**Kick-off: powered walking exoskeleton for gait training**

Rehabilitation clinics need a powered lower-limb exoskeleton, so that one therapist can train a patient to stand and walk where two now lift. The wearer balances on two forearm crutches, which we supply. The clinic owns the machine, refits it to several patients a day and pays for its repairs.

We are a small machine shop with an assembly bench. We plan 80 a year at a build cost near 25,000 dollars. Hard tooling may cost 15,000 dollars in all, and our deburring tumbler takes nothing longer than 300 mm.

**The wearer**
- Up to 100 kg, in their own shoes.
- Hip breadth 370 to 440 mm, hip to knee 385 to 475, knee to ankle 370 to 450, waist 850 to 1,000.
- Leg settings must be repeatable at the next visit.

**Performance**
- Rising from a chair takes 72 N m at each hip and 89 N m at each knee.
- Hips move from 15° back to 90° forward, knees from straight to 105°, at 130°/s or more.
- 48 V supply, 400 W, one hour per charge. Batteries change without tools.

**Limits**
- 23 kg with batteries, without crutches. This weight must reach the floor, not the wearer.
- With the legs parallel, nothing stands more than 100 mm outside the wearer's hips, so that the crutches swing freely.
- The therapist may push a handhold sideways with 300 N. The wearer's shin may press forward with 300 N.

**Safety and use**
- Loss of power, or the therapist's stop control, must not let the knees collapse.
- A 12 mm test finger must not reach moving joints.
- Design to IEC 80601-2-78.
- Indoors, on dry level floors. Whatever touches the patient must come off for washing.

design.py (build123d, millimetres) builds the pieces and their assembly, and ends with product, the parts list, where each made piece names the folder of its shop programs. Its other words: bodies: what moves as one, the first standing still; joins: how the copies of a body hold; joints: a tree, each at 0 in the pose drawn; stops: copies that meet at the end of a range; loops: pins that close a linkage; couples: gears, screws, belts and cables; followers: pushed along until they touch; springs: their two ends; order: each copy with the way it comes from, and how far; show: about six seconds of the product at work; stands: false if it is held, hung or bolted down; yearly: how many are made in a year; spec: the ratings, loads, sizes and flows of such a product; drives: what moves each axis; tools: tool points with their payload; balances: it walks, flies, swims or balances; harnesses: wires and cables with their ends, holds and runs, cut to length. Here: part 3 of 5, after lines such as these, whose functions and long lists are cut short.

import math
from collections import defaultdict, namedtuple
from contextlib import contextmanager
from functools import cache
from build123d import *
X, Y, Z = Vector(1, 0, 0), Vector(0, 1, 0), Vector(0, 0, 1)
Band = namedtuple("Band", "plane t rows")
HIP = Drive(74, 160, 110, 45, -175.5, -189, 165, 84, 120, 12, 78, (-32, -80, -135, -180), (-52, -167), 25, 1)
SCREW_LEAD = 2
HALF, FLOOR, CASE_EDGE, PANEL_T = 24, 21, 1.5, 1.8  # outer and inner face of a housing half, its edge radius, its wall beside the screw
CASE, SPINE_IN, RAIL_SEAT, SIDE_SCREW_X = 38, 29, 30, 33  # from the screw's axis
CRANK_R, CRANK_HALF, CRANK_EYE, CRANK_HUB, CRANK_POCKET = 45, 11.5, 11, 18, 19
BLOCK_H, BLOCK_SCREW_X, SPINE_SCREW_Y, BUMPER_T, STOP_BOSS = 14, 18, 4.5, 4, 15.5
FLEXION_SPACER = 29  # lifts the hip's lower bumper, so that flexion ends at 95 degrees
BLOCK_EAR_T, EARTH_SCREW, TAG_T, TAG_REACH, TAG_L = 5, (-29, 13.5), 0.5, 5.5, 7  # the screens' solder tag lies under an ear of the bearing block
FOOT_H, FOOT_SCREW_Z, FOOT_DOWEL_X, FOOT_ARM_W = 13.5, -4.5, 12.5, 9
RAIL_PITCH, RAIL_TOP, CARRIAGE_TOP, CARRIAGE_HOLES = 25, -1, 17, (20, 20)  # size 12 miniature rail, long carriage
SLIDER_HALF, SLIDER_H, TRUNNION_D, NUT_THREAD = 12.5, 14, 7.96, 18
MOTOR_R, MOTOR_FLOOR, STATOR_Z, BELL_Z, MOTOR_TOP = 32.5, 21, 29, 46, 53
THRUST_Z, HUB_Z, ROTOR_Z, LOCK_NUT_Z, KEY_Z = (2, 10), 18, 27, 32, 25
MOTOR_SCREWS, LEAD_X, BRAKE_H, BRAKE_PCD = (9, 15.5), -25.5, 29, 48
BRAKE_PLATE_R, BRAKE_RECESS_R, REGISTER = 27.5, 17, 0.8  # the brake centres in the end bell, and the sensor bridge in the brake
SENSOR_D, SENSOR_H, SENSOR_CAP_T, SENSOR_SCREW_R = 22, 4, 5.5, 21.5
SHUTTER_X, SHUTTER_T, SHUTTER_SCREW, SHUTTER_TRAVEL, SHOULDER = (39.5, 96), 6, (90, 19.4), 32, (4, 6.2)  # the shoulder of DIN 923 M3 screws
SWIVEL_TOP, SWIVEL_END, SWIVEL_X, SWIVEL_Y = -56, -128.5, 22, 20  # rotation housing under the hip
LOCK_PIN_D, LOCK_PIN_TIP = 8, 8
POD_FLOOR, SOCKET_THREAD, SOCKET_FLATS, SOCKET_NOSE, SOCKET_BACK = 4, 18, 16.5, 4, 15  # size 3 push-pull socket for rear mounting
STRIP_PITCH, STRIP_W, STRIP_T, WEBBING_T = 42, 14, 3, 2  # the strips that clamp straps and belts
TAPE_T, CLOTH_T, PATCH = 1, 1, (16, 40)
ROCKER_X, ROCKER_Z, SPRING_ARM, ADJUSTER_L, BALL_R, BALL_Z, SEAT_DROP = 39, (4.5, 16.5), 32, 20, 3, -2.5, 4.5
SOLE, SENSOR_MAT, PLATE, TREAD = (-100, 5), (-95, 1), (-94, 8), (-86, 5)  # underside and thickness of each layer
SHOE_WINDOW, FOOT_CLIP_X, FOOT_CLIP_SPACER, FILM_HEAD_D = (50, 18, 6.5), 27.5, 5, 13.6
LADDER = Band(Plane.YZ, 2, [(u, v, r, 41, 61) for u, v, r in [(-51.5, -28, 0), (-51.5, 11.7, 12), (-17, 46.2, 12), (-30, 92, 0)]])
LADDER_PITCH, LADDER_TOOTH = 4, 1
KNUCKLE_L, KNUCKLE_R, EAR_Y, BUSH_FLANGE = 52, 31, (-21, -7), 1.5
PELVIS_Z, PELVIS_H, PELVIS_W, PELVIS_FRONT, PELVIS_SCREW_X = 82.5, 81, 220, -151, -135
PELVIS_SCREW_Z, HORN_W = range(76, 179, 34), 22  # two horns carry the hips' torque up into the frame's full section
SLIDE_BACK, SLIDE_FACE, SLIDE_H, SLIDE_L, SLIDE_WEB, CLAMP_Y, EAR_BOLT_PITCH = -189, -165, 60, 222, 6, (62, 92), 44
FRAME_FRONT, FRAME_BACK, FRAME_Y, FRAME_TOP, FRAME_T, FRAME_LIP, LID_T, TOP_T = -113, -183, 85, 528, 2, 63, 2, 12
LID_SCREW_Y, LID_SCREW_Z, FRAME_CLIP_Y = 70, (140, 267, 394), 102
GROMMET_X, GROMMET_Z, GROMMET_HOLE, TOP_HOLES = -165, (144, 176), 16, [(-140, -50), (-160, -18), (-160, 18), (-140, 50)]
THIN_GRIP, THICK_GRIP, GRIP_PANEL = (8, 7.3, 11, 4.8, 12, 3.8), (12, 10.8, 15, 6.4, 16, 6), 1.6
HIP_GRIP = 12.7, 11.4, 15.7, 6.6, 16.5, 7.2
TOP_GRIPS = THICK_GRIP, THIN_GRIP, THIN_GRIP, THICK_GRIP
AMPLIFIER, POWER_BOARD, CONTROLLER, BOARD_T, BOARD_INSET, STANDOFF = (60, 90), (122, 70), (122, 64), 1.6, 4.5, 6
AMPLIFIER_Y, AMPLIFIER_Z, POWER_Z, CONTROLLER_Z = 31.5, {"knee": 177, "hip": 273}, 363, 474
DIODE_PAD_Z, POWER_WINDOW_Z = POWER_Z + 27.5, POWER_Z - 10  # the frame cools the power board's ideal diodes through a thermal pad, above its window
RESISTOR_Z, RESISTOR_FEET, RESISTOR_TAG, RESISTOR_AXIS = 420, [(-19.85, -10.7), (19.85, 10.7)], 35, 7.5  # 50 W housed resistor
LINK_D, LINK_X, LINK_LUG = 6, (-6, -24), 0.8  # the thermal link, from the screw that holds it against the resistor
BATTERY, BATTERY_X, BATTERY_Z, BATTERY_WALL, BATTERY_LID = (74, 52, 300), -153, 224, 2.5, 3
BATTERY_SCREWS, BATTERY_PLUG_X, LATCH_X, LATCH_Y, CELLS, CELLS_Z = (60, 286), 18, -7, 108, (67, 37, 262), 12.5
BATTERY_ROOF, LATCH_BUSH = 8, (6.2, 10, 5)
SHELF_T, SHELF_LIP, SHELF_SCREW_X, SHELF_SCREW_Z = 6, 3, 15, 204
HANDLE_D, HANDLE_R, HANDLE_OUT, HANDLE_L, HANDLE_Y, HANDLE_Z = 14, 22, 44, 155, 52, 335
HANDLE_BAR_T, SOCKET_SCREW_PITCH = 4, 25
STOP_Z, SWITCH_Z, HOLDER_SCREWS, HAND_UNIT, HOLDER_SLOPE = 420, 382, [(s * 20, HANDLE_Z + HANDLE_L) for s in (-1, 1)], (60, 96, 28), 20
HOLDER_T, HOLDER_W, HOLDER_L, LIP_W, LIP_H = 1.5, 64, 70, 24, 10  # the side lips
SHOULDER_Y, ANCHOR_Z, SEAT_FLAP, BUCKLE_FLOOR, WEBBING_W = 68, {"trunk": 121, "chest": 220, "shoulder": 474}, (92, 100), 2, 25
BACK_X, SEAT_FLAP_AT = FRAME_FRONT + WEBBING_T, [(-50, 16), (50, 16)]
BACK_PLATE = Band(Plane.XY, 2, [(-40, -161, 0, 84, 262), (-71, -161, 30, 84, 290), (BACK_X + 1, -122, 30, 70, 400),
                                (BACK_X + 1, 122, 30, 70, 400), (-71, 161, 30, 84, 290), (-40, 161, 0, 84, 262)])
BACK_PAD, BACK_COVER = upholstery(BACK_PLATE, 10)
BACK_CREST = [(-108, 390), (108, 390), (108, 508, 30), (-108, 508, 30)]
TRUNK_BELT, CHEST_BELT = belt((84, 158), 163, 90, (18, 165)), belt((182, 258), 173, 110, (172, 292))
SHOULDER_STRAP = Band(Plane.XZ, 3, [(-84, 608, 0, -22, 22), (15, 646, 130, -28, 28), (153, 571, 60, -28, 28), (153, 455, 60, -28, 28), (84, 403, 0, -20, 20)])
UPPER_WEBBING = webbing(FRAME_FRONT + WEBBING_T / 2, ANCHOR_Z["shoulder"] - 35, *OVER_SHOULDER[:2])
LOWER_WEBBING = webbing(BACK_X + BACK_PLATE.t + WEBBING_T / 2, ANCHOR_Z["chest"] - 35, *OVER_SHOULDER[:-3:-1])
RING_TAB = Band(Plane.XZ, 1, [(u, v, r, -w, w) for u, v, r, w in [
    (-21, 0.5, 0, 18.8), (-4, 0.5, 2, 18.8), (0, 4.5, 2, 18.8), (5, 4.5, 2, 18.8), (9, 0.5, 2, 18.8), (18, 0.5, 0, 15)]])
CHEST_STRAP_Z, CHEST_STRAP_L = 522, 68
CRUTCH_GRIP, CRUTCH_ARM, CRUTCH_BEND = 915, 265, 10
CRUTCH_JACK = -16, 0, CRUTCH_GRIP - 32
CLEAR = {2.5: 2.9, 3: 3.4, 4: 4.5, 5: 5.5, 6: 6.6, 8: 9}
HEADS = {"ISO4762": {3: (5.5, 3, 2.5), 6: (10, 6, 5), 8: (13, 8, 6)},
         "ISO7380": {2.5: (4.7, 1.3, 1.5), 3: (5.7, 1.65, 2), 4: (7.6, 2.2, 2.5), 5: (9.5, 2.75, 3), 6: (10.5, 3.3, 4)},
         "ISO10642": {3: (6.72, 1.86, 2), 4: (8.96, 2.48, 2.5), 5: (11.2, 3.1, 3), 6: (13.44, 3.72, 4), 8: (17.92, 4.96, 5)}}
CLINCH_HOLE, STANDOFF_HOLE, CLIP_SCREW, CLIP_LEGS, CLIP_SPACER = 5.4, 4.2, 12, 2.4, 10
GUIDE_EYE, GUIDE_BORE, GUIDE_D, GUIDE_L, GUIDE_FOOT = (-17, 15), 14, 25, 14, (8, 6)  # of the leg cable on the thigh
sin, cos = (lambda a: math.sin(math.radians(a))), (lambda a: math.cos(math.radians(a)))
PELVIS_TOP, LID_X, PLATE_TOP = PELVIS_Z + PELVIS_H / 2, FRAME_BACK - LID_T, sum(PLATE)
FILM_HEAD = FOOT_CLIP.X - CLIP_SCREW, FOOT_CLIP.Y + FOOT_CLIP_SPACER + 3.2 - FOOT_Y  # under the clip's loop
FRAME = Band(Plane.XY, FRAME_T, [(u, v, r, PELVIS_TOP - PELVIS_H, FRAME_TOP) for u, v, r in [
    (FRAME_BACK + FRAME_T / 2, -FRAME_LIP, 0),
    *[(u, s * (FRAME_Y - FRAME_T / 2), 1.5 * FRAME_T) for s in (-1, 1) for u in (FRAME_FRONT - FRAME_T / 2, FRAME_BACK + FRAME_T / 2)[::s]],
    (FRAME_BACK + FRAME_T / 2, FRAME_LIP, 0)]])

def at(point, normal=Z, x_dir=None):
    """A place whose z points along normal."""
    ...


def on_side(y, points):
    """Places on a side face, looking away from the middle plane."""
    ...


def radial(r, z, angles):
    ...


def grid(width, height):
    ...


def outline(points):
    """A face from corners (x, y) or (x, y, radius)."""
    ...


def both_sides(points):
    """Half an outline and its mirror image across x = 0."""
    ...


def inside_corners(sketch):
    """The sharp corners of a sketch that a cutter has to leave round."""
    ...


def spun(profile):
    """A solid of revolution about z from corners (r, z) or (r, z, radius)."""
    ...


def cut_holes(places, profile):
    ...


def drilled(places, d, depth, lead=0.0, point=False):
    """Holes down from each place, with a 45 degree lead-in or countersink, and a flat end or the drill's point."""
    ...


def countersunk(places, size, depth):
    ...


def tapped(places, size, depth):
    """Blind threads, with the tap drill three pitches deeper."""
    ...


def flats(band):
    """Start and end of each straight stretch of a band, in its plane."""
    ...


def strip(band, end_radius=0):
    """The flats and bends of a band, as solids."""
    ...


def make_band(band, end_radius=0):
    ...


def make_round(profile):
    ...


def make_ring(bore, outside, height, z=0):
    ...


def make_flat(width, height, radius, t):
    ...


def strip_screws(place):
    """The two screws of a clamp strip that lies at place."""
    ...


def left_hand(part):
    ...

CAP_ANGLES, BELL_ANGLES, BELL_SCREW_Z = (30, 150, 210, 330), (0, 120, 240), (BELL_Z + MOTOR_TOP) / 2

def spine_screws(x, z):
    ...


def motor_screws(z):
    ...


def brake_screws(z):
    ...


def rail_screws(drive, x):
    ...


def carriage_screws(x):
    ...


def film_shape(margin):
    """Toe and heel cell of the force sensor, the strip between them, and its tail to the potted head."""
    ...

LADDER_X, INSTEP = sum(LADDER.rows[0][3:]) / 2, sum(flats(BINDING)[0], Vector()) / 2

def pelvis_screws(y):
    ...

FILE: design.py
def make_pelvis_block():
    """A channel for both slides, and a hollow plug that fills the foot of the torso frame."""
    inner, web = FRAME_Y - FRAME_T, FRAME_FRONT - FRAME_T
    with BuildPart() as block:
        with BuildSketch(Plane.YZ.offset(FRAME_BACK)):
            with Locations((0, PELVIS_Z)):
                RectangleRounded(PELVIS_W, PELVIS_H, 4)
        extrude(amount=PELVIS_FRONT - FRAME_BACK)
        with Locations((PELVIS_FRONT, 0, PELVIS_Z)):
            Box(web - PELVIS_FRONT - FRAME_T, 2 * inner - 0.2, PELVIS_H, align=(Align.MIN, Align.CENTER, Align.CENTER))
        with BuildSketch(Plane.YZ.offset(PELVIS_SCREW_X)):
            add(outline(both_sides([(inner - 0.1, PELVIS_Z), (inner - 0.1, PELVIS_SCREW_Z[-1] + 9, 2)])))
        extrude(amount=HORN_W / 2, both=True)
        with Locations((SLIDE_FACE, 0, PELVIS_Z)):
            Box(30, PELVIS_W, SLIDE_H, align=(Align.MAX, Align.CENTER, Align.CENTER), mode=Mode.SUBTRACT)
        for floor, half, top in ((PELVIS_FRONT, inner - 9.5, PELVIS_SCREW_Z[-1] + 30), (SLIDE_FACE + 3, CLAMP_Y[0] - 9, PELVIS_TOP - 3)):
            with BuildSketch(Plane.YZ.offset(floor)):
                add(outline(both_sides([(half, PELVIS_TOP - PELVIS_H + 3, 10.5), (half, top, 10.5)])))
            extrude(amount=50, mode=Mode.SUBTRACT)
        with Locations((PELVIS_SCREW_X + HORN_W / 2, 0, PELVIS_TOP - PELVIS_H + 3)):
            Box(HORN_W, PELVIS_W, PELVIS_H, align=(Align.MIN, Align.CENTER, Align.MIN), mode=Mode.SUBTRACT)
        with BuildSketch(Plane.YZ.offset(SLIDE_FACE)):  # pockets under the slides
            with Locations(*[(y, PELVIS_Z + z) for y, z in grid(162, 38)]):
                RectangleRounded(50, 20, 6.5)
        extrude(amount=PELVIS_FRONT - SLIDE_FACE - 3, mode=Mode.SUBTRACT)
        drilled([at((SLIDE_FACE, s * y, PELVIS_Z), -X) for y in CLAMP_Y for s in (-1, 1)], 8, PELVIS_FRONT - SLIDE_FACE)
        drilled(pelvis_screws(-inner) + pelvis_screws(inner), 6, 11)
        tapped([CORD_CLIP], 4, 9)
        drilled([Pos(GROMMET_X - CLIP_SCREW, s * FRAME_CLIP_Y, PELVIS_TOP) for s in (-1, 1)], 4, 11)
    return block.part


# ======== Backpack
CORD_CLIP = at((FRAME_BACK, -100, PELVIS_Z - 35.25), -X, Y)
BOARDS = [("Amplifier", AMPLIFIER, s * AMPLIFIER_Y, z) for s in (-1, 1) for z in AMPLIFIER_Z.values()]
BOARDS += [("Power board", POWER_BOARD, 0, POWER_Z), ("Controller", CONTROLLER, 0, CONTROLLER_Z)]
LID_SCREWS = [(s * LID_SCREW_Y, z) for s in (-1, 1) for z in LID_SCREW_Z]
BACK_SCREWS = [(s * SHOULDER_Y, z + t * STRIP_PITCH / 2) for s in (-1, 1) for z in ANCHOR_Z.values() for t in (-1, 1)]
RESISTOR_SEAT = at((FRAME_FRONT - FRAME_T, 0, RESISTOR_Z), -X)
RESISTOR_NUTS = [RESISTOR_SEAT * at((x, y, -FRAME_T), -Z) for x, y in RESISTOR_FEET]
TOP_SCREWS = [(s * LID_SCREW_Y, FRAME_TOP - TOP_T / 2 - 1) for s in (-1, 1)]
SHELF_SCREWS = [(BATTERY_X + s * SHELF_SCREW_X, SHELF_SCREW_Z) for s in (-1, 1)]
HANDLE_SCREWS = [(s * HANDLE_Y, HANDLE_Z + z) for s in (-1, 1) for z in (0, HANDLE_L)]
HOLDER_TOP = Vector(LID_X - HOLDER_T / 2, FRAME_TOP)
HOLDER_END = HOLDER_TOP + Vector(-cos(HOLDER_SLOPE), -sin(HOLDER_SLOPE)) * HOLDER_L
HOLDER = Band(Plane.XZ, HOLDER_T, [(p.X, p.Y, r * HOLDER_T, -HOLDER_W / 2, HOLDER_W / 2) for p, r in [
    (HOLDER_TOP - Y * 52, 0), (HOLDER_TOP, 1.5), (HOLDER_END, 1.5), (HOLDER_END + Vector(-sin(HOLDER_SLOPE), cos(HOLDER_SLOPE)) * 15, 0)]])
TRAY = Pos(HOLDER_END.X, 0, HOLDER_END.Y) * Rot(0, -HOLDER_SLOPE, 0) * Pos(HAND_UNIT[0] / 2 + 3.5, 0, 0)
LIP_Y = HAND_UNIT[1] / 2 + 1.5 * HOLDER_T

HOLDER_LIPS = Band(Plane(TRAY * Plane.YZ.location), HOLDER_T, [(u, v, r * HOLDER_T, -LIP_W / 2, LIP_W / 2) for u, v, r in [
    (-LIP_Y, LIP_H, 0), (-LIP_Y, 0, 1.5), (LIP_Y, 0, 1.5), (LIP_Y, LIP_H, 0)]])


def on_back(x, points, way=-X):
    return [at((x, y, z), way) for y, z in points]


def board_holes(size):
    return grid(size[0] - 2 * BOARD_INSET, size[1] - 2 * BOARD_INSET)


def grip_hole(grip):
    with BuildSketch() as hole:
        Circle(grip[0] / 2)
        Rectangle(grip[0] + 1, grip[1], mode=Mode.INTERSECT)
    return hole.sketch


def make_torso_frame():
    with BuildPart() as frame:
        add(strip(FRAME))
        with BuildSketch(Plane.XZ):  # room for the pelvis
            add(outline([(PELVIS_FRONT + 2, 0), (PELVIS_FRONT + 2, PELVIS_TOP + 2, 6), (-200, PELVIS_TOP + 2), (-200, 0)]))
        extrude(amount=FRAME_Y, both=True, mode=Mode.SUBTRACT)
        drilled(on_back(FRAME_FRONT, [(y + u, z + v) for _, size, y, z in BOARDS for u, v in board_holes(size)], X) + RESISTOR_NUTS, STANDOFF_HOLE, FRAME_T)
        drilled(on_back(FRAME_FRONT, BACK_SCREWS, X) + on_back(FRAME_BACK, LID_SCREWS), CLINCH_HOLE, FRAME_T)
        drilled(on_back(FRAME_FRONT, TOP_SCREWS, X) + on_back(FRAME_BACK, TOP_SCREWS), CLEAR[4], FRAME_T)
        with BuildSketch(Plane.YZ.offset(FRAME_FRONT)):  # windows behind the back plate
            for z, width, height in ((PELVIS_Z + 4, 110, 70), (POWER_WINDOW_Z, 100, 60), (CONTROLLER_Z, 100, 54)):
                with Locations((0, z)):
                    RectangleRounded(width, height, 10)
        extrude(amount=-FRAME_T, mode=Mode.SUBTRACT)
        for y in (-FRAME_Y, FRAME_Y):
            drilled(pelvis_screws(y), CLEAR[6], FRAME_T)
            drilled(on_side(y, SHELF_SCREWS), CLINCH_HOLE, FRAME_T)
            drilled(on_side(y, [(GROMMET_X, GROMMET_Z[0])]), GROMMET_HOLE, FRAME_T)
        extrude(Plane.XZ * Pos(GROMMET_X, GROMMET_Z[1]) * grip_hole(HIP_GRIP), amount=FRAME_Y, both=True, mode=Mode.SUBTRACT)
    return frame.part


def make_lid():
    """Drawn flat: x across the backpack, y up it."""
    with BuildPart() as lid:
        with BuildSketch():
            add(outline(both_sides([(FRAME_Y - 4, PELVIS_TOP + 1, 6), (FRAME_Y - 4, FRAME_TOP - 0.3, 6)])))
            for points, d in ((LID_SCREWS + TOP_SCREWS + HOLDER_SCREWS, CLEAR[4]), (HANDLE_SCREWS, CLEAR[6]), ([(0, STOP_Z), (0, SWITCH_Z)], 16.2)):
                with Locations(*points):
                    Circle(d / 2, mode=Mode.SUBTRACT)
            with Locations(*[(0, z) for z in AMPLIFIER_Z.values()]):  # vents over the amplifiers
                with GridLocations(56, 9, 2, 5):
                    SlotOverall(40, 3, mode=Mode.SUBTRACT)
        extrude(amount=LID_T)
    return lid.part


def make_top_block():
    """Closes the frame, from its top edge at z = 0; its arms hold the batteries' thumb screws."""
    middle, depth = (FRAME_FRONT + FRAME_BACK) / 2, FRAME_FRONT - FRAME_BACK
    with BuildPart() as block:
        with BuildSketch() as plan:
            with Locations((middle, 0)):
                RectangleRounded(depth, 2 * FRAME_Y, 5)
            with Locations((BATTERY_X + LATCH_X, 0)):
                SlotCenterToCenter(2 * LATCH_Y, 20, rotation=90)
            fillet(inside_corners(plan.sketch_local), 6.5)
        extrude(amount=8)
        fillet(block.edges().group_by(Axis.Z)[-1], 3)
        with BuildSketch():
            with Locations((middle, 0)):
                RectangleRounded(depth - 2 * FRAME_T - 0.2, 2 * (FRAME_Y - FRAME_T) - 0.6, 4)
                RectangleRounded(depth - 22, 2 * FRAME_Y - 14, 6.5, mode=Mode.SUBTRACT)
        extrude(amount=-TOP_T)
        with BuildSketch():
            with Locations((middle, 0)):
                RectangleRounded(depth - 22, 2 * FRAME_Y - 14, 6.5)
        extrude(amount=8 - GRIP_PANEL, mode=Mode.SUBTRACT)
        with BuildSketch(Plane.XY.offset(-TOP_T)):  # wider between the screws
            with Locations((middle, 0)):
                RectangleRounded(depth - 9, 2 * LID_SCREW_Y - 12, 6.5)
        extrude(amount=TOP_T + 5, mode=Mode.SUBTRACT)
        for (x, y), grip in zip(TOP_HOLES, TOP_GRIPS):
            extrude(Pos(x, y) * grip_hole(grip), amount=8, mode=Mode.SUBTRACT)
        drilled([at((BATTERY_X + LATCH_X, s * LATCH_Y, 8)) for s in (-1, 1)], 6, 8)
        below = [(y, z - FRAME_TOP) for y, z in TOP_SCREWS]
        drilled(on_back(FRAME_BACK, below) + on_back(FRAME_FRONT, below, X), 4, 12)
    return block.part


def make_handle():
    """Stands on the lid at z = 0."""
    with BuildPart() as handle:
        with BuildLine(Plane.XZ) as path:
            FilletPolyline((0, 0), (0, HANDLE_OUT), (HANDLE_L, HANDLE_OUT), (HANDLE_L, 0), radius=HANDLE_R)
        with BuildSketch():
            Circle(HANDLE_D / 2)
        sweep(path=path.line)
        tapped([at((x, 0, 0), -Z) for x in (0, HANDLE_L)], 6, 16)
    return handle.part


def make_handle_bar():
    """Behind the lid, from one handle's foot to the other's: it takes a sideways push."""
    with BuildPart() as bar:
        add(make_flat(2 * HANDLE_Y + 18, 18, 6, HANDLE_BAR_T))
        drilled([at((s * HANDLE_Y, 0, HANDLE_BAR_T)) for s in (-1, 1)], CLEAR[6], HANDLE_BAR_T)
        drilled([at((y, 0, HANDLE_BAR_T)) for y, _ in HOLDER_SCREWS], 4, HANDLE_BAR_T)
    return bar.part


def battery_section(grow=0.0):
    """Seen from above, with the lid's outside on y = 0."""
    x, y = BATTERY[0] / 2 + grow, -BATTERY[1] - grow
    return outline(both_sides([(x, grow), (x, y + 10 + 0.4 * grow, 6 + grow), (x - 10 - 0.4 * grow, y, 6 + grow)]))


def battery_screws(y):
    return [at((x, y, BATTERY[2] / 2 + z), Y) for x, z in grid(*BATTERY_SCREWS)]


def socket_screws(z):
    return [at((BATTERY_PLUG_X, FRAME_Y - LATCH_Y + s * SOCKET_SCREW_PITCH / 2, z)) for s in (-1, 1)]


CASE_UPRIGHT = Rot(0, -90, 0)


@cache
def make_battery_case_r():
    with BuildPart() as case:
        with BuildSketch():
            add(battery_section())
        extrude(amount=BATTERY[2])
        with BuildSketch(Plane.XY.offset(BATTERY_WALL)):
            add(battery_section(-BATTERY_WALL))
            Rectangle(BATTERY[0] - 2 * BATTERY_WALL, 10)
        extrude(amount=BATTERY[2] - BATTERY_WALL - BATTERY_ROOF, mode=Mode.SUBTRACT)
        with BuildSketch(Plane.XZ):  # corner posts for the lid's inserts
            with Locations((0, BATTERY[2] / 2)):
                with GridLocations(*BATTERY_SCREWS, 2, 2):
                    Rectangle(11, 11)
        extrude(amount=BATTERY[1])
        extrude(battery_section(), amount=BATTERY[2], dir=Z, mode=Mode.INTERSECT)
        Box(BATTERY[0], 2 * BATTERY_LID, 3 * BATTERY[2], mode=Mode.SUBTRACT)
        drilled(battery_screws(-BATTERY_LID) + socket_screws(BATTERY[2]), 4, 8)  # for heat-set inserts
        with Locations((BATTERY_PLUG_X, FRAME_Y - LATCH_Y, BATTERY[2])):
            Box(9, 16.4, 2 * BATTERY_ROOF + 1, mode=Mode.SUBTRACT)  # XT60 socket
        drilled([at((LATCH_X, FRAME_Y - LATCH_Y, BATTERY[2]))], LATCH_BUSH[1] + 0.2, LATCH_BUSH[2])  # for the thumb screw's bush
    with BuildPart() as lying:  # lengthwise on the printer's bed
        add(CASE_UPRIGHT.inverse() * case.part)
    return lying.part


def make_battery_case_l():
    return left_hand(make_battery_case_r())


def make_battery_lid():
    with BuildPart() as lid:
        add(make_flat(BATTERY[0], BATTERY[2], 1, BATTERY_LID))
        countersunk([at((x, y, BATTERY_LID)) for x, y in grid(*BATTERY_SCREWS)], 3, BATTERY_LID)
    return lid.part


def make_battery_shelf():
    """The battery stands in its recess at z = 0; its leg lies on the frame at y = 0."""
    with BuildPart() as shelf:
        with BuildSketch(Plane.XY.offset(-SHELF_T)):
            add(battery_section(3))
            Rectangle(100, 10, align=(Align.CENTER, Align.MIN), mode=Mode.SUBTRACT)
        extrude(amount=SHELF_T + SHELF_LIP)
        extrude(battery_section(0.4), amount=SHELF_LIP, dir=Z, mode=Mode.SUBTRACT)
        with BuildSketch():
            with Locations((0, -BATTERY[1] / 2 - 1)):
                RectangleRounded(BATTERY[0] - 16, BATTERY[1] - 16, 10.5)
        extrude(amount=-SHELF_T, mode=Mode.SUBTRACT)
        with Locations((0, 0, -SHELF_T)):
            Box(2 * SHELF_SCREW_X + 16, 6, 21, align=(Align.CENTER, Align.MAX, Align.MAX))
        drilled(on_side(-6, [(x - BATTERY_X, z - BATTERY_Z) for x, z in SHELF_SCREWS]), CLEAR[4], 6)
    return shelf.part


def make_board(size):
    with BuildPart() as board:
        with BuildSketch():
            Rectangle(*size)
            with Locations(*board_holes(size)):
                Circle(1.6, mode=Mode.SUBTRACT)
        extrude(amount=BOARD_T)
    return board.part


def make_amplifier():
    return make_board(AMPLIFIER)


def make_power_board():
    return make_board(POWER_BOARD)


def make_controller():
    return make_board(CONTROLLER)


def make_thermal_pad():
    """Soft gap filler, squeezed 0.2 between frame and amplifier or power board."""
    return make_flat(44, 14, 2, STANDOFF - FRAME_T + 0.2)


def make_holder():
    with BuildPart() as holder:
        add(strip(HOLDER, 4) + strip(HOLDER_LIPS, 4))
        drilled(on_back(LID_X - HOLDER.t, HOLDER_SCREWS), CLEAR[4], HOLDER.t)
    return holder.part


HAND_SCREWS = [at((x, y, 0), -Z) for x, y in grid(HAND_UNIT[0] - 14, HAND_UNIT[1] - 14)]
HAND_KEYS, HAND_WINDOW, HAND_CORD_Z, DISPLAY_W = [(-14, y) for y in (-24, -8, 8, 24)], (8, 22, 60), 20.5, 70


def make_hand_unit_case():
    """Open below, where its base closes it."""
    length, width, height = HAND_UNIT
    with BuildPart() as case:
        with BuildSketch(Plane.XY.offset(3)):
            RectangleRounded(length, width, 8)
        extrude(amount=height - 3)
        fillet(case.edges().group_by(Axis.Z)[-1], 4)
        with BuildSketch():
            RectangleRounded(length - 5, width - 5, 5.5)
            with GridLocations(length - 11, width - 11, 2, 2):
                RectangleRounded(12, 12, 4, mode=Mode.SUBTRACT)
        extrude(amount=height - 2.5, mode=Mode.SUBTRACT)
        with Locations((HAND_WINDOW[0], 0, height)):
            Box(HAND_WINDOW[1] + 0.6, HAND_WINDOW[2] + 0.6, 6, mode=Mode.SUBTRACT)
        drilled([at((x, y, height)) for x, y in HAND_KEYS], 10.6, 3)
        drilled(HAND_SCREWS, 4, 11)
        with Locations((0, width / 2 - GRIP_PANEL, HAND_CORD_Z)):  # the wall is thinned for the cord's bushing
            Box(12, 4, 8, align=(Align.CENTER, Align.MAX, Align.CENTER), mode=Mode.SUBTRACT)
        extrude(Plane.XZ * Pos(0, HAND_CORD_Z) * grip_hole(THIN_GRIP), amount=-width, mode=Mode.SUBTRACT)
    return case.part


def make_hand_unit_base():
    with BuildPart() as base:
        add(make_flat(*HAND_UNIT[:2], 8, 3))
        countersunk(HAND_SCREWS, 3, 3)
        drilled([at((0, 0, 3))], 20.1, 3)  # the magnet that keeps it in its holder
    return base.part


def make_back_plate():
    with BuildPart() as plate:
        add(back_layer(BACK_PLATE))
        with BuildSketch(Plane.YZ.offset(BACK_X)):
            add(outline(both_sides([(90, 80), (80, -20, 20)])))  # tail behind the seat flaps
        extrude(amount=BACK_PLATE.t)
        drilled(on_back(BACK_X, BACK_SCREWS), CLEAR[4], BACK_PLATE.t)
    return plate.part


def back_layer(band):
    with BuildPart() as layer:
        add(strip(band, 8))
        with BuildSketch(Plane.YZ.offset(band.rows[2][0])):
            add(outline(BACK_CREST))
        extrude(amount=band.t / 2, both=True)
    return layer.part


def webbing_slots():
    """Where the lower webbing comes out through pad and cover."""
    with BuildSketch(Plane.YZ.offset(BACK_X)) as slots:
        with Locations(*[(s * SHOULDER_Y, LOWER_WEBBING.rows[1][1] + 4) for s in (-1, 1)]):
            RectangleRounded(WEBBING_W + 3, 16, 2)
    return slots.sketch


def make_back_pad():
    with BuildPart() as pad:
        add(back_layer(BACK_PAD))
        with BuildSketch(Plane.YZ.offset(BACK_X)):  # room for the clamp strips
            for name, z in ANCHOR_Z.items():
                with Locations((-SHOULDER_Y, z), (SHOULDER_Y, z)):
                    RectangleRounded(*((WEBBING_W + 3, 74) if name == "chest" else (STRIP_W + 1, STRIP_PITCH + 19)), 2)
        extrude(amount=20, mode=Mode.SUBTRACT)
        extrude(webbing_slots(), amount=20, mode=Mode.SUBTRACT)
    return pad.part


def make_back_cover():
    with BuildPart() as cover:
        add(back_layer(BACK_COVER))
        extrude(webbing_slots(), amount=20, mode=Mode.SUBTRACT)
    return cover.part


def make_seat_flap():
    return make_flat(*SEAT_FLAP, 18, BACK_PAD.t)


def make_seat_cover():
    return make_flat(*SEAT_FLAP, 18, CLOTH_T)


def anchored(band, anchor, ys, end_radius=0):
    """A belt or webbing, punched for the screws of its clamp strips."""
    with BuildPart() as part:
        add(strip(band, end_radius))
        drilled(on_back(BACK_X + 5, [(y, ANCHOR_Z[anchor] + s * STRIP_PITCH / 2) for y in ys for s in (-1, 1)], X), CLEAR[4], 8)
    return part.part


def make_upper_webbing():
    return anchored(UPPER_WEBBING, "shoulder", [0], 6)


def make_lower_webbing():
    return anchored(LOWER_WEBBING, "chest", [0], 6)


def make_trunk_belt():
    return anchored(TRUNK_BELT, "trunk", [-SHOULDER_Y, SHOULDER_Y])


def make_chest_belt():
    return anchored(CHEST_BELT, "chest", [-SHOULDER_Y, SHOULDER_Y])


def make_shoulder_strap():
    return make_band(SHOULDER_STRAP, 5)


def make_ring_tab():
    return make_band(RING_TAB, 2)


def make_chest_strap():
    return make_flat(CHEST_STRAP_L, WEBBING_W, 2, WEBBING_T)


# ======== Bought parts
def make_screw(standard, size, length):
    tip = [(size / 2, 0.12 * size - length), (0.38 * size, -length), (0, -length)]
    d, h, key = HEADS[standard][size] if standard in HEADS else (size, 0.7 * size, size / 2)
    head = {"ISO4762": [(0, h), (0.45 * d, h), (d / 2, 0.9 * h), (d / 2, 0), (size / 2, 0)],
            "ISO7380": [(0, h), (0.27 * d, h), (d / 2, 0.4 * h, 0.25 * h), (d / 2, 0), (size / 2, 0)],
            "ISO10642": [(0, 0), (d / 2, 0), (size / 2, -h)], "ISO4026": [(0, 0), (size / 2, 0)]}[standard]
    with BuildPart() as screw:
        add(spun(head + tip))
        with BuildSketch(Plane.XY.offset(head[0][1])):
            RegularPolygon(key / 2, 6, major_radius=False)
        extrude(amount=-0.55 * h, mode=Mode.SUBTRACT)
    return screw.part


def make_dog_screw(size, length, dog):
    with BuildPart() as screw:
        add(make_screw("ISO4026", size, length - size / 2))
        add(make_ring(0, dog, size / 2, -length))
    return screw.part


def make_adjuster():
    """Origin in the middle of its ball."""
    with BuildPart() as screw:
        add(Pos(0, 0, ADJUSTER_L - BALL_R) * make_screw("ISO4026", 8, ADJUSTER_L - BALL_R - 2))
        Sphere(BALL_R)
    return screw.part


def make_shoulder_screw():
    """Its shoulder stands on z = 0."""
    r, length = SHOULDER[0] / 2, SHOULDER[1]
    with BuildPart() as screw:
        add(spun([(0, -4.5), (1.5, -4.5), (1.5, 0), (r, 0), (r, length), (3.5, length), (3.5, length + 1.8, 0.5), (0, length + 1.8)]))
        with Locations((0, 0, length + 1.8)):
            Box(8, 0.8, 1.8, mode=Mode.SUBTRACT)
    return screw.part


def make_thumb_screw():
    return make_round([(0, 12), (11, 12, 1), (11, 6, 1), (6, 6), (6, 3), (3, 3), (3, -16.5), (2.5, -17), (0, -17)])


def make_pin(d, length):
    return make_round([(0, 0), (d / 2 - 0.5, 0), (d / 2, 0.5), (d / 2, length - 0.5), (d / 2 - 0.5, length), (0, length)])


def make_disc(d, height):
    return make_ring(0, d, height)


def make_lock_nut():
    with BuildPart() as nut:
        with BuildSketch():
            RegularPolygon(8, 6, major_radius=False)
            Circle(5, mode=Mode.SUBTRACT)
        extrude(amount=8.4)
        add(make_ring(10, 15, 3, 8.4))  # round the nylon insert
    return nut.part


def make_clinch_nut(size, hole, outside, height):
    return make_round([(size / 2, -0.9), (hole / 2, -0.9), (hole / 2, 0), (outside / 2, 0), (outside / 2, height), (size / 2, height)])


def make_flanged_bush(bore):
    """16.5 long, with the flange above z = 0."""
    r = bore / 2
    return make_round([(r + 0.01, BUSH_FLANGE), (r + 5, BUSH_FLANGE), (r + 5, 0), (r + 1.5, 0), (r + 1.5, -15), (r + 0.01, -15)])


def make_key(side, length, floor, tight=0):
    """DIN 6885 A, along z, standing on x = floor. Its P9 seat is narrower by tight."""
    with BuildPart() as key:
        with BuildSketch(Plane.YZ.offset(floor)):
            SlotOverall(length, side - tight, rotation=90)
        extrude(amount=side)
    return key.part


HUB_KEY, BRAKE_KEY, BRAKE_KEY_Z = (3, 10, 3.2), (2, 8, 2.8), MOTOR_TOP + 5


def make_ball_screw(drive):
    """With its ends machined for the bearings, the rotor hub and its M10 x 1 lock nut, and the brake."""
    low, nut = drive.foot, LOCK_NUT_Z + 13.5
    with BuildPart() as screw:
        add(spun([(0, low - 7), (3.5, low - 7), (4, low - 6.5), (4, low), (5.2, low), (6, low + 0.8), (6, THRUST_Z[0]), (5, THRUST_Z[0]), (5, nut - 0.5), (4.5, nut),
                  (4, nut), (4, drive.shaft - 0.5), (3.5, drive.shaft), (0, drive.shaft)]))
        add(Pos(0, 0, KEY_Z) * make_key(*HUB_KEY, tight=0.02), mode=Mode.SUBTRACT)
        add(Pos(0, 0, BRAKE_KEY_Z) * make_key(*BRAKE_KEY, tight=0.02), mode=Mode.SUBTRACT)
    return screw.part


def make_ball_nut():
    with BuildPart() as nut:
        add(spun([(6.2, 5), (8.4, 5), (NUT_THREAD / 2, 4.4), (NUT_THREAD / 2, -SLIDER_H / 2), (12, -SLIDER_H / 2), (12, -32.2), (11.2, -33), (6.2, -33)]))
        with Locations((0, -13, -28), (0, 13, -28)):
            Box(20, 4, 12, mode=Mode.SUBTRACT)  # spanner flats
    return nut.part


def rail_section(play):
    return outline(both_sides([(6 + play, 0), (6 + play, 3.6), (5 + play, 4.6), (5 + play, 5.4), (6 + play, 6.4), (6 + play, 8 + play)]))


RAIL_PLANE = Plane((RAIL_SEAT, 0, 0), Y, Z)


def make_rail(drive):
    with BuildPart() as rail:
        extrude(RAIL_PLANE.offset(RAIL_TOP) * rail_section(0), amount=-drive.rail)
        cut_holes(rail_screws(drive, RAIL_SEAT - 8), [(3, 0), (3, -4.5), (1.75, -4.5), (1.75, -8), (0, -8)])
    return rail.part


def make_carriage():
    with BuildPart() as carriage:
        with Locations((CARRIAGE_TOP + 10, 0, 0)):
            Box(10, 27, 32.4, align=(Align.MAX, Align.CENTER, Align.CENTER))
            Box(9.5, 26, 45.4, align=(Align.MAX, Align.CENTER, Align.CENTER))
        extrude(RAIL_PLANE * rail_section(0.1), amount=30, both=True, mode=Mode.SUBTRACT)
        drilled(carriage_screws(CARRIAGE_TOP), 3, 3.5)
    return carriage.part


def make_windings():
    """Both end windings and the coil sides between them."""
    return make_round([(22.8, -4.5, 1.3), (28.2, -4.5, 1.3), (28.2, 0), (27, 0), (27, 10), (28.2, 10), (28.2, 14.5, 1.3), (22.8, 14.5, 1.3), (22.8, 10), (21.5, 10), (21.5, 0), (22.8, 0)])


def make_rotor():
    with BuildPart() as rotor:
        add(make_ring(33, 41.8, 14))
        with PolarLocations(20.9, 20):
            Box(4, 0.5, 30, mode=Mode.SUBTRACT)  # between the magnets
    return rotor.part


def make_brake_body():
    with BuildPart() as brake:
        add(make_ring(16, 2 * BRAKE_PLATE_R, 1))  # its own friction plate
        add(spun([(7.5, 5), (27.5, 5), (27.5, 8), (28, 8), (28, BRAKE_H - 0.6), (27.4, BRAKE_H),
                  (BRAKE_RECESS_R, BRAKE_H), (BRAKE_RECESS_R, BRAKE_H - REGISTER), (7.5, BRAKE_H - REGISTER)]))
        with Locations(*brake_screws(3)):
            Cylinder(2.75, 6)
        drilled(brake_screws(BRAKE_H), 3.2, BRAKE_H)
    return brake.part


def make_brake_disc():
    with BuildPart() as disc:
        add(spun([(4, 1.15), (20.2, 1.15), (20.2, 4.85), (7, 4.85), (7, 10), (4, 10)]))  # released
        Box(5, 2, 30, align=(Align.MIN, Align.CENTER, Align.CENTER), mode=Mode.SUBTRACT)
    return disc.part


def make_ball_lock_pin():
    """Its shoulder is z = 0. The two balls behind the far wall, which its button lets go, are drawn sunk"""
    r, tip = LOCK_PIN_D / 2 - 0.03, -2 * SWIVEL_Y - LOCK_PIN_TIP
    return make_round([(0, tip), (r - 1, tip), (r, tip + 1), (r, 0), (6, 0), (6, 9, 2), (11, 11, 1.5), (11, 17.5, 3), (4, 17.5), (4, 21.5, 1), (0, 21.5)])


ABDUCTION_LOCK = 16, 1.5, 17, 8, 6, 25  # index plunger: thread, its pitch and length, pin, travel, knob


def make_plunger_body(size):
    d, pitch, length, pin, *_ = size
    with BuildPart() as body:
        add(spun([(0, 0), (d / 2, 0), (d / 2, 0.6 * pitch - length), (d / 2 - 0.6 * pitch, -length), (0, -length)]))
        with BuildSketch():
            RegularPolygon(d / 2 + 1.5, 6, major_radius=False)
        extrude(amount=4)
        Cylinder(pin / 2 + 0.03, 60, mode=Mode.SUBTRACT)
    return body.part


def make_plunger(size):
    _, _, length, pin, travel, knob = size
    tip = -length - travel
    return make_round([(0, tip), (pin / 2 - 0.4, tip), (pin / 2, tip + 0.4), (pin / 2, 4), (0.35 * knob, 4), (0.35 * knob, 9, 2), (knob / 2, 11, 1.5), (knob / 2, 17, 4), (0, 17)])


def make_clip(d):
    """A P-clip with its screw on the origin and its loop toward -x; the cable runs along y."""
    with BuildPart() as clip:
        with BuildSketch(Plane.XZ):
            add(outline([(-CLIP_SCREW, 0), (5, 0), (5, CLIP_LEGS), (-CLIP_SCREW, CLIP_LEGS)]))
            with Locations((-CLIP_SCREW, d / 2 + 1.2)):
                Circle(d / 2 + 1.2)
                Circle(d / 2, mode=Mode.SUBTRACT)
        extrude(amount=5, both=True)
        Cylinder(2.2, 10, mode=Mode.SUBTRACT)
    return clip.part


def make_cable_guide():
    """An eye with flared mouths, its screw on the origin; the cable slides through it along y."""
    (x, z), (half, t) = GUIDE_EYE, GUIDE_FOOT
    with BuildPart() as guide:
        with BuildSketch(Plane.XZ):
            add(outline([(-half, 0), (half, 0), (half, t, 2), (-half / 2, t), (x, z), (x, z - GUIDE_D / 2)]))
            with Locations(GUIDE_EYE):
                Circle(GUIDE_D / 2)
                Circle(GUIDE_BORE / 2, mode=Mode.SUBTRACT)
        extrude(amount=GUIDE_L / 2, both=True)
        chamfer([e for e in guide.edges().filter_by(GeomType.CIRCLE) if abs(e.radius - GUIDE_BORE / 2) < 0.01], 2.5)
        drilled([at((0, 0, t))], CLEAR[4], t)
    return guide.part


def make_grommet(hole, panel):
    """On the outside of a panel at z = 0. The inner lip, which folds to go in, is drawn smaller"""
    r = hole / 2
    return make_round([(r - 2, 2, 1.5), (r + 2, 2, 1.5), (r + 2, 0), (r, 0), (r, -panel), (r + 0.9, -panel), (r + 0.9, -panel - 2, 1.4), (r - 2, -panel - 2, 1.4)])


def make_cord_grip(size, panel=GRIP_PANEL):
    """On the outside of a panel at z = 0. The ridges that bite the cord are left off"""
    hole, across, head, height, length, cord = size
    r, behind = hole / 2 - 0.1, -panel - 0.1
    with BuildPart() as grip:
        add(spun([(cord / 2, 0), (r, 0), (r, behind), (r + 0.6, behind), (r - 0.8, height - length), (cord / 2, height - length)]))
        Box(2 * hole, across - 0.2, 2 * length, mode=Mode.INTERSECT)
        Box(1, 2 * hole, 2 * length, mode=Mode.SUBTRACT)  # between its halves
        add(spun([(cord / 2, 0), (head / 2, 0), (head / 2, height, 0.8), (cord / 2, height)]))
        Box(2 * hole, across + 2.4, 2 * length, mode=Mode.INTERSECT)
    return grip.part


def make_leg_socket():
    """Its flange lies behind the panel, whose outside is z = 0."""
    r = SOCKET_THREAD / 2
    with BuildPart() as socket:
        add(spun([(0, -SOCKET_BACK), (r, -SOCKET_BACK), (r, SOCKET_NOSE), (7.5, SOCKET_NOSE), (7.5, -9), (0, -9)]))
        Box(2 * r, SOCKET_FLATS, 2 * SOCKET_BACK, mode=Mode.INTERSECT)
        add(make_ring(16, 22, 2.5, -POD_FLOOR - 2.5))
    return socket.part


def make_panel_nut(d):
    return make_ring(d, d + 4, 3)


PLUG_L, BATTERY_PLUG_H = 52, 18


def make_leg_plug():
    return make_round([(0, -9), (7.5, -9), (7.5, SOCKET_NOSE), (9.5, SOCKET_NOSE, 1), (9.5, 30, 1), (8.5, 31), (8.5, 40), (6, PLUG_L), (0, PLUG_L)])


def make_stop_button():
    return make_round([(0, -28), (8, -28), (8, 0), (10, 0), (10, 5), (6, 5), (6, 13), (15, 13, 1), (15, 24, 4), (6, 27, 12), (0, 27)])


def make_power_switch():
    return make_round([(0, -24), (8, -24), (8, 0), (9, 0), (9, 1), (8, 2), (6.2, 2), (6.2, 3.5, 0.5), (0, 3.5)])


def make_cell_pack():
    """Two columns of thirteen 18650 cells under their protection board, in a shrink sleeve."""
    with BuildPart() as pack:
        with BuildSketch(Plane.YZ):
            Rectangle(CELLS[1] - 6, CELLS[2], align=(Align.CENTER, Align.MIN))
            with Locations((0, 122)):
                with GridLocations(18.6, 18.6, 2, 13):
                    Circle(9.2)
        extrude(amount=CELLS[0] / 2, both=True)
    return pack.part


def make_battery_socket():
    with BuildPart() as socket:
        Box(8.6, 16, 12, align=(Align.CENTER, Align.CENTER, Align.MAX))
        add(make_flat(12, 34, 3, 2))
        drilled([at((0, s * SOCKET_SCREW_PITCH / 2, 2)) for s in (-1, 1)], 3.2, 2)
        Box(6.6, 14, 12, mode=Mode.SUBTRACT)
    return socket.part


def make_battery_plug():
    with BuildPart() as plug:
        add(Pos(0, 0, 2) * make_flat(11, 18, 3, BATTERY_PLUG_H - 2))
        fillet(plug.edges().group_by(Axis.Z)[-1], 2)
        Box(6.6, 14, 12)
    return plug.part


def make_force_film():
    """Its lead is potted into a head, which is bonded flush into the footplate and seals its hole."""
    with BuildPart() as film:
        extrude(Plane.XY.offset(SENSOR_MAT[0]) * film_shape(0), amount=SENSOR_MAT[1])
        add(Pos(*FILM_HEAD, PLATE[0]) * make_disc(FILM_HEAD_D, PLATE[1]))
    return film.part


def make_display():
    top = HAND_UNIT[2] - 2.5
    with BuildPart() as display:
        with Locations((0, 0, top - 3)):
            Box(48, DISPLAY_W, 6)
        with Locations((HAND_WINDOW[0], 0, top)):
            Box(*HAND_WINDOW[1:], 4)
        with Locations(*[(x, y, top) for x, y in HAND_KEYS]):
            Cylinder(5, 8)
    return display.part


def make_ratchet():
    """The ladder strap runs along x, between its floor and its pawl."""
    with BuildPart() as ratchet:
        with BuildSketch(Plane.XZ):
            add(outline([(-15, 0), (15, 0), (15, 9, 3), (24, 22, 2), (19, 25, 2), (3, 17, 8), (-15, 15, 7)]))
        extrude(amount=13, both=True)
        with Locations((-5, 0, 14)):
            Box(24, 20.6, 20, mode=Mode.SUBTRACT)
        with Locations((0, 0, 6)):
            Box(40, 20.6, 4, mode=Mode.SUBTRACT)
        with Locations((-4, 0, 11)):
            Cylinder(4, 28, rotation=(90, 0, 0))
        drilled([at((0, 0, 0), -Z)], 4, 4)
    return ratchet.part


def make_ladder_strap():
    with BuildPart() as ladder:
        add(strip(LADDER, 8))
        for start, end in flats(LADDER)[1:]:
            with BuildSketch(Plane(LADDER.plane.offset(LADDER_X).location * Plane(start, end - start, Z).location)):
                for x in range(1, int((end - start).length) - 8, LADDER_PITCH):
                    add(outline([(x, LADDER.t / 2), (x + LADDER_PITCH - 1, LADDER.t / 2), (x, LADDER.t / 2 + LADDER_TOOTH)]))
            extrude(amount=7, both=True)
    return ladder.part

def make_cam_buckle():
    """Sewn down at z = 0; the webbing runs along x, under its lever."""
    with BuildPart() as buckle:
        with BuildSketch(Plane.XZ):
            add(outline([(-16, 0), (16, 0), (16, 6, 2), (-8, 11, 6), (-16, 9, 3)]))
        extrude(amount=WEBBING_W / 2 + 3, both=True)
        with Locations((0, 0, BUCKLE_FLOOR + WEBBING_T / 2)):
            Box(40, WEBBING_W + 0.6, WEBBING_T, mode=Mode.SUBTRACT)
        with Locations((8, -WEBBING_W / 2, 9), (8, WEBBING_W / 2, 9)):
            Box(28, 1, 10, mode=Mode.SUBTRACT)
    return buckle.part


def make_brake_resistor():
    """Stands on z = 0, with its tags along x."""
    with BuildPart() as resistor:
        Box(49, 14.2, 14.8, align=(Align.CENTER, Align.CENTER, Align.MIN))
        with Locations(*[(x, y / 2, 1) for x, y in RESISTOR_FEET]):
            Box(9, 18, 2)
        with Locations((0, 0, RESISTOR_AXIS)):
            Cylinder(1.5, 2 * RESISTOR_TAG, rotation=(0, 90, 0))
        drilled([at((x, y, 2)) for x, y in RESISTOR_FEET], 3.2, 2)
    return resistor.part


LINK_END = Vector(LINK_X[1], 7.1 + LINK_D / 2 - RESISTOR_FEET[1][1], LINK_D / 2 + 0.3)


def make_thermal_link():
    """Its lug lies on the resistor's foot at z = 0, and its sleeve along the resistor's side."""
    near, far = LINK_X
    with BuildPart() as link:
        with BuildSketch():
            SlotCenterPoint((near / 2, 0), (0, 0), 6.6)
            Circle(1.6, mode=Mode.SUBTRACT)
        extrude(amount=LINK_LUG)
        add(at(LINK_END, X) * make_disc(LINK_D, near - far))
    return link.part


def make_earth_tag():
    """Its teeth bite through the anodising at z = 0; its tab stands up beside the screw's head."""
    with BuildPart() as tag:
        with BuildSketch():
            Circle(4)
            Rectangle(TAG_REACH, 4, align=(Align.MIN, Align.CENTER))
            Circle(2.15, mode=Mode.SUBTRACT)
        extrude(amount=TAG_T)
        with Locations((TAG_REACH, 0, 0)):
            Box(TAG_T, 4, TAG_L, align=(Align.CENTER, Align.CENTER, Align.MIN))
    return tag.part


def make_buckle():
    with BuildPart() as buckle:
        add(make_flat(58, 31, 5, 9))
        with Locations((-23, 0), (23, 0)):
            Box(4, 26, 20, mode=Mode.SUBTRACT)
        with Locations((0, -19), (0, 19)):
            Cylinder(8, 20, mode=Mode.SUBTRACT)
    return buckle.part


def make_d_ring():
    with BuildPart() as ring:
        with BuildSketch():
            add(outline([(0, -23, 6), (30, -23, 22), (30, 23, 22), (0, 23, 6)]))
            add(outline([(4, -19, 2), (26, -19, 18), (26, 19, 18), (4, 19, 2)]), mode=Mode.SUBTRACT)
        extrude(amount=4)
        fillet(ring.edges().filter_by(Plane.XY), 1.5)
    return ring.part


def make_crutch():
    """From its tip up the shaft; grip and cuff point toward +x, and the forearm tube leans away from them."""
    arm = Pos(0, 0, CRUTCH_GRIP) * Rot(0, -CRUTCH_BEND, 0)
    with BuildPart() as crutch:
        add(spun([(0, 0), (24, 0, 4), (24, 22, 20), (15, 58, 30), (15, 72, 2), (9.5, 72), (9.5, 440), (13, 440, 2), (13, 470, 1), (11, 470), (11, 590), (14.5, 590, 2),
                  (14.5, 620, 1), (12.5, 620), (12.5, CRUTCH_GRIP - 65), (16, CRUTCH_GRIP - 60), (16, CRUTCH_GRIP + 10, 1), (0, CRUTCH_GRIP + 10)]))
        add(arm * spun([(0, 0), (12.5, 0), (12.5, 88), (14.5, 90), (14.5, 108), (12.5, 110), (12.5, CRUTCH_ARM - 35), (16, CRUTCH_ARM - 30), (16, CRUTCH_ARM, 6), (0, CRUTCH_ARM)]))
        add(at((0, 0, CRUTCH_GRIP - 5), X) * spun([(0, 0), (13, 0), (13, 18), (19, 20, 2), (16, 34, 20), (18, 85, 200), (16, 128, 10), (24, 134, 2), (24, 148, 4), (0, 148)]))
        with BuildSketch(Plane(arm).offset(CRUTCH_ARM - 32)):
            with Locations((62, 0)):
                Circle(52)
                Circle(47, mode=Mode.SUBTRACT)
                Rectangle(60, 24, align=(Align.MIN, Align.CENTER), mode=Mode.SUBTRACT)
        extrude(amount=40)
        drilled([at(CRUTCH_JACK, -X)], 3.6, 15)  # 3.5 mm jack of the step button
    return crutch.part


# ======== Putting it together. Each call places copies, names their body, and adds a step to the order.
# Screws in metal and the ball nuts go in with medium thread locker; clamp and thumb screws and the ankles' adjusters stay dry.
PLACES, BODIES, ORDER, SCREW_SIZES = defaultdict(list), defaultdict(list), [[]], {}
JOINS, JOINTS, STOPS, LOOPS, COUPLES, SPRINGS, FOLLOWERS, DRIVES, CUFFS, HARNESSES = [], [], [], [], [], [], [], [], [], []
AS_DRAWN = Location(), Location()
KNOWN = {}  # copies and links that the wiring refers to


class Link:
    """A frame on one body. Places are given as on the right leg; a left link mirrors them."""

    def __init__(self, body, frame, side="R"):
        self.body, self.frame, self.side = body, frame, side

    def handed(self, vector):
        x, y, z = Vector(vector)
        return Vector(x, y if self.side == "R" else -y, z)

    def place(self, place, flip="y"):
        """flip names the piece's own axis across which it is symmetric."""
        plane = Plane(place)
        x, z = (-1 if self.side == "L" and flip == axis else 1 for axis in "xz")
        return self.frame * Plane(self.handed(plane.origin), self.handed(plane.x_dir) * x, self.handed(plane.z_dir) * z).location

    def on(self, place=Location(), body=None):
        return Link(f"{self.side} {body}" if body else self.body, self.place(place), self.side)

    def point(self, *point):
        return [round(v, 3) for v in (self.frame * Pos(self.handed(Vector(*point)))).position]

    def way(self, vector):
        return [round(v, 6) for v in (self.frame * Pos(self.handed(vector))).position - self.frame.position]

    def axis(self, vector):
        return self.way(vector if self.side == "R" else -vector)

    def lay(self, piece, *places, flip="y"):
        names = []
        for place in places or [Location()]:
            PLACES[piece].append(self.place(place, flip))
            names.append(f"{piece}-{len(PLACES[piece])}")
        BODIES[self.body] += names
        return names

    def step(self, names, way=None, travel=60, **words):
        ORDER[-1].append({"put": names, **({"from": self.way(way), "travel": travel} if way else {}), **words})

    def put(self, piece, *places, way=None, travel=60, flip="y", to=None, by=None, **words):
        names = self.lay(piece, *places, flip=flip)
        self.step(names, way, travel, **words)
        JOINS.extend([name, to, by] for name in names if to)
        return names[0]

    def screws(self, standard, size, length, places):
        piece = f"{dict(ISO4762='Cap', ISO7380='Button', ISO10642='Countersunk', ISO4026='Set')[standard]} screw M{size}x{length}"
        SCREW_SIZES[piece] = standard, size, length
        ways = defaultdict(list)
        for place in places:
            ways[tuple(round(v, 6) for v in Plane(place).z_dir)].append(place)
        return [self.put(piece, *group, way=Vector(way), travel=length + 2) for way, group in ways.items()][0]

    def bearing(self, piece, place, inner, way, travel=15):
        rings = self.lay(f"{piece} outer ring", place) + Link(inner.body, self.frame, self.side).lay(f"{piece} inner ring", place)
        self.step(rings, way, travel)
        return rings

    def joint(self, name, moves, axis, kind="hinge", point=(0, 0, 0), **words):
        """A joint from this link to another, given in the frame of the one that moves."""
        JOINTS.append({"name": f"{self.side} {name}", "type": kind, "on": self.body, "moves": moves.body, "at": moves.point(*point),
                       "axis": moves.axis(axis) if kind == "hinge" else moves.way(axis), **words})
        return JOINTS[-1]["name"]

    def clip(self, d, place, length, raised=0):
        """A P-clip and its screw; gives the hold for a harness."""
        if raised:
            self.put("Clip spacer" if raised == CLIP_SPACER else "Short spacer", place, way=Plane(place).z_dir, travel=10)
            place *= Pos(0, 0, raised)
        name = self.put(f"Cable clip {d}", place, way=Plane(place).z_dir, travel=10)
        self.screws("ISO7380", 4, length, [place * Pos(0, 0, CLIP_LEGS)])
        return {"by": name, "after": name, "at": self.on(place).point(-CLIP_SCREW, 0, d / 2 + 1.2), "along": self.way(Plane(place).y_dir)}

    def clamp(self, place, length):
        """A strip and its two screws, over a strap."""
        self.put("Binding strip", place, way=Plane(place).z_dir, travel=10)
        self.screws("ISO10642", 4, length, strip_screws(place))

    def grip(self, size, place, panel):
        """A strain relief bushing; gives the hold for a harness."""
        name = self.put(f"Cord grip {size[0]}", place, way=Plane(place).z_dir, travel=15, to=panel, by="snap")
        return {"by": name, "after": name, "at": self.point(place.position), "along": self.way(Plane(place).z_dir)}


@contextmanager
def group(name, link=None, way=None, travel=80, **words):
    """What is put within is built aside, and then comes in as one."""
    name = f"{link.side} {name}"
    ORDER.append([])
    yield "@" + name
    steps = ORDER.pop()
    ORDER[-1].append({"group": name, "steps": steps})
    link.step(["@" + name], way, travel, **words)


def upholster(link, pieces, places, backing, patches, flip="y", **words):
    """A pad with its cover and patches. Their loop halves stick to the pad and their hook halves to the backing, so the pad peels off."""
    with group(f"{pieces[0].lower()} {len(PLACES[pieces[0]]) + 1}", link, **words):
        pad = link.put(pieces[0], places[0], flip=flip)
        link.put(pieces[1], places[1], way=Z, travel=500, flip=flip, to=pad, by="glue")
        copies = link.lay("Pad fastener", *patches)
        link.step(copies, Z, 500)
    JOINS.extend([copy, other, "glue"] for copy in copies for other in (pad, backing))


def stops(first, second):
    """The two copies that end the last joint's range both ways."""
    STOPS.extend({"joint": JOINTS[-1]["name"], "at": end, "between": [first, second]} for end in JOINTS[-1]["range"])


def shifted(limits, now):
    return [limit - now for limit in limits]


def lock_pin(link, name, size, place):
    """A sprung pin that locks a joint; gives the state in which that joint is free."""
    pin = link.on(place, f"{name} pin")
    copies = link.lay(f"{name.capitalize()} lock body", place) + pin.lay(f"{name.capitalize()} lock pin")
    link.step(copies, Plane(place).z_dir, 30)
    return {link.joint(f"{name} lock", pin, Z, "slide", range=[0, size[4]], holds_by=copies): size[4]}


def slider_height(drive, angle):
    return CRANK_R * cos(angle) + math.sqrt(drive.rod ** 2 - (drive.screw - CRANK_R * sin(angle)) ** 2)


def build_cartridge(case, drive, name, angle):
    """Rail, slider, ball screw and motor on their spine."""
    kind, base = name.capitalize(), case.on(Pos(drive.screw, 0, drive.top))
    rotor, slider = base.on(body=f"{name} rotor"), case.on(Pos(drive.screw, 0, slider_height(drive, angle)), f"{name} slider")
    spine = base.put(f"{kind} spine")
    for s in (-1, 1):
        base.put("Dowel 5x10", *on_side(s * (HALF - 10), [(SIDE_SCREW_X, z) for z in drive.dowels]), way=Y * s, travel=12, to=spine, by="press")
    base.put(f"{kind} rail", way=-X, travel=20)
    base.screws("ISO4762", 3, 10, rail_screws(drive, RAIL_SEAT - 3.5))
    slider.put(f"{kind} carriage", way=Z, travel=130)
    slider.put("Slider", way=-X, travel=20)
    slider.screws("ISO4762", 3, 6, carriage_screws(CARRIAGE_TOP - 3))
    screw, nut = rotor.lay(f"{kind} ball screw") + slider.lay(f"{kind} ball nut")
    base.step([screw, nut], -Z, 290)
    with group(f"{name} bearing block", base, Z, 100):
        seat = base.put("Bearing block")
        base.put("Bumper", Pos(0, 0, -STOP_BOSS - BUMPER_T), way=-Z, travel=10, to=seat, by="glue")
        earth = Link(base.body, base.frame * at((*EARTH_SCREW, BLOCK_H - BLOCK_EAR_T), -Z, -Y))
        tag = earth.put("Earth tag", way=Z, travel=25)
        earth.screws("ISO7380", 4, 5, [Pos(0, 0, TAG_T)])
        for z in THRUST_Z:
            base.bearing("Thrust bearing", Pos(0, 0, z), rotor, Z)  # slip fits: the motor housing clamps the outer rings, the lock nut the inner
    base.screws("ISO7380", 4, 16, spine_screws(CASE, BLOCK_H / 2))
    with group(f"{name} screw foot", base, -Z, 70):
        seat = base.put("Screw foot", Pos(0, 0, drive.foot))
        for s in (-1, 1):
            base.put("Dowel 5x10", *on_side(s * (HALF - 10), [(FOOT_DOWEL_X, drive.foot - FOOT_H / 2)]), way=Y * s, travel=12, to=seat, by="press")
        outer, inner = base.bearing("Foot bearing", Pos(0, 0, drive.foot - 5.5), rotor, Z)
        JOINS.extend([[outer, seat, "press"], [inner, screw, "press"]])  # push fits, in which the screw can grow
        height = drive.foot
        if drive is HIP:
            seat = base.put("Flexion spacer", Pos(0, 0, height), way=Z, travel=10, to=seat, by="glue")
            height += FLEXION_SPACER
        base.put("Bumper", Pos(0, 0, height), way=Z, travel=10, to=seat, by="glue")
    base.screws("ISO7380", 4, 16, spine_screws(CASE, drive.foot + FOOT_SCREW_Z))
    rotor.put("Hub key", Pos(0, 0, KEY_Z), way=X, travel=10, to=screw, by="press")
    housing = base.put("Motor housing", way=Z, travel=90)
    base.screws("ISO10642", 4, 16, motor_screws(MOTOR_FLOOR))
    stator, windings = base.lay("Motor stator", Pos(0, 0, STATOR_Z)) + base.lay("Motor windings", Pos(0, 0, STATOR_Z))
    base.step([stator, windings], Z, 70)
    JOINS.append([stator, housing, "glue"])
    with group(f"{name} rotor", base, Z, 80):
        hub = rotor.put("Rotor hub")
        magnets = rotor.put("Motor rotor", Pos(0, 0, ROTOR_Z), way=Z, travel=20, to=hub, by="glue")
    rotor.put("Lock nut", Pos(0, 0, LOCK_NUT_Z), way=Z)
    base.put("End bell", way=Z)
    base.screws("ISO7380", 3, 6, radial(MOTOR_R, BELL_SCREW_Z, BELL_ANGLES))
    rotor.put("Brake key", Pos(0, 0, BRAKE_KEY_Z), way=X, travel=10, to=screw, by="press")
    brake, disc = base.lay("Brake body", Pos(0, 0, MOTOR_TOP)) + rotor.lay("Brake disc", Pos(0, 0, MOTOR_TOP))
    base.step([brake, disc], Z, 40)
    top = MOTOR_TOP + BRAKE_H
    rotor.put("Sensor magnet", Pos(0, 0, drive.shaft), way=Z, travel=10, to=screw, by="glue")
    bridge = base.put("Sensor bridge", Pos(0, 0, top), way=Z, travel=20)
    base.screws("ISO4762", 3, 35, brake_screws(top + 2))
    sensor = base.put("Angle sensor", Pos(0, 0, top + 6), way=Z, travel=10, to=bridge, by="glue")
    slide = case.joint(f"{name} nut", slider, Z, "slide")
    spin = case.joint(f"{name} motor", rotor, Z)
    COUPLES.append({"follows": spin, "drive": slide, "ratio": -360 / SCREW_LEAD, "between": [screw, nut], "unit": True})
    # The motor's 0.5 N m rated and 1.4 peak give 1410 and 3960 N on the nut at 90 per cent; the amplifier limits the joint to 100 N m.
    # The brake holds 3490 N with the screw's friction: at the knee 135 N m at 90 degrees, 107 at 110 and 91 at 120; at the hip 121 when straight and 65 at full extension.
    DRIVES.append({"joint": f"{case.side} {name}", "by": [stator, magnets], "rated": 35, "peak": 100, "speed": 150, "brake": True})
    KNOWN[case.side, name] = dict(case=case, base=base, housing=housing, motor=windings, brake=brake, encoder=sensor, top=top + 6 + SENSOR_H, earth=earth, tag=tag)
    return slider
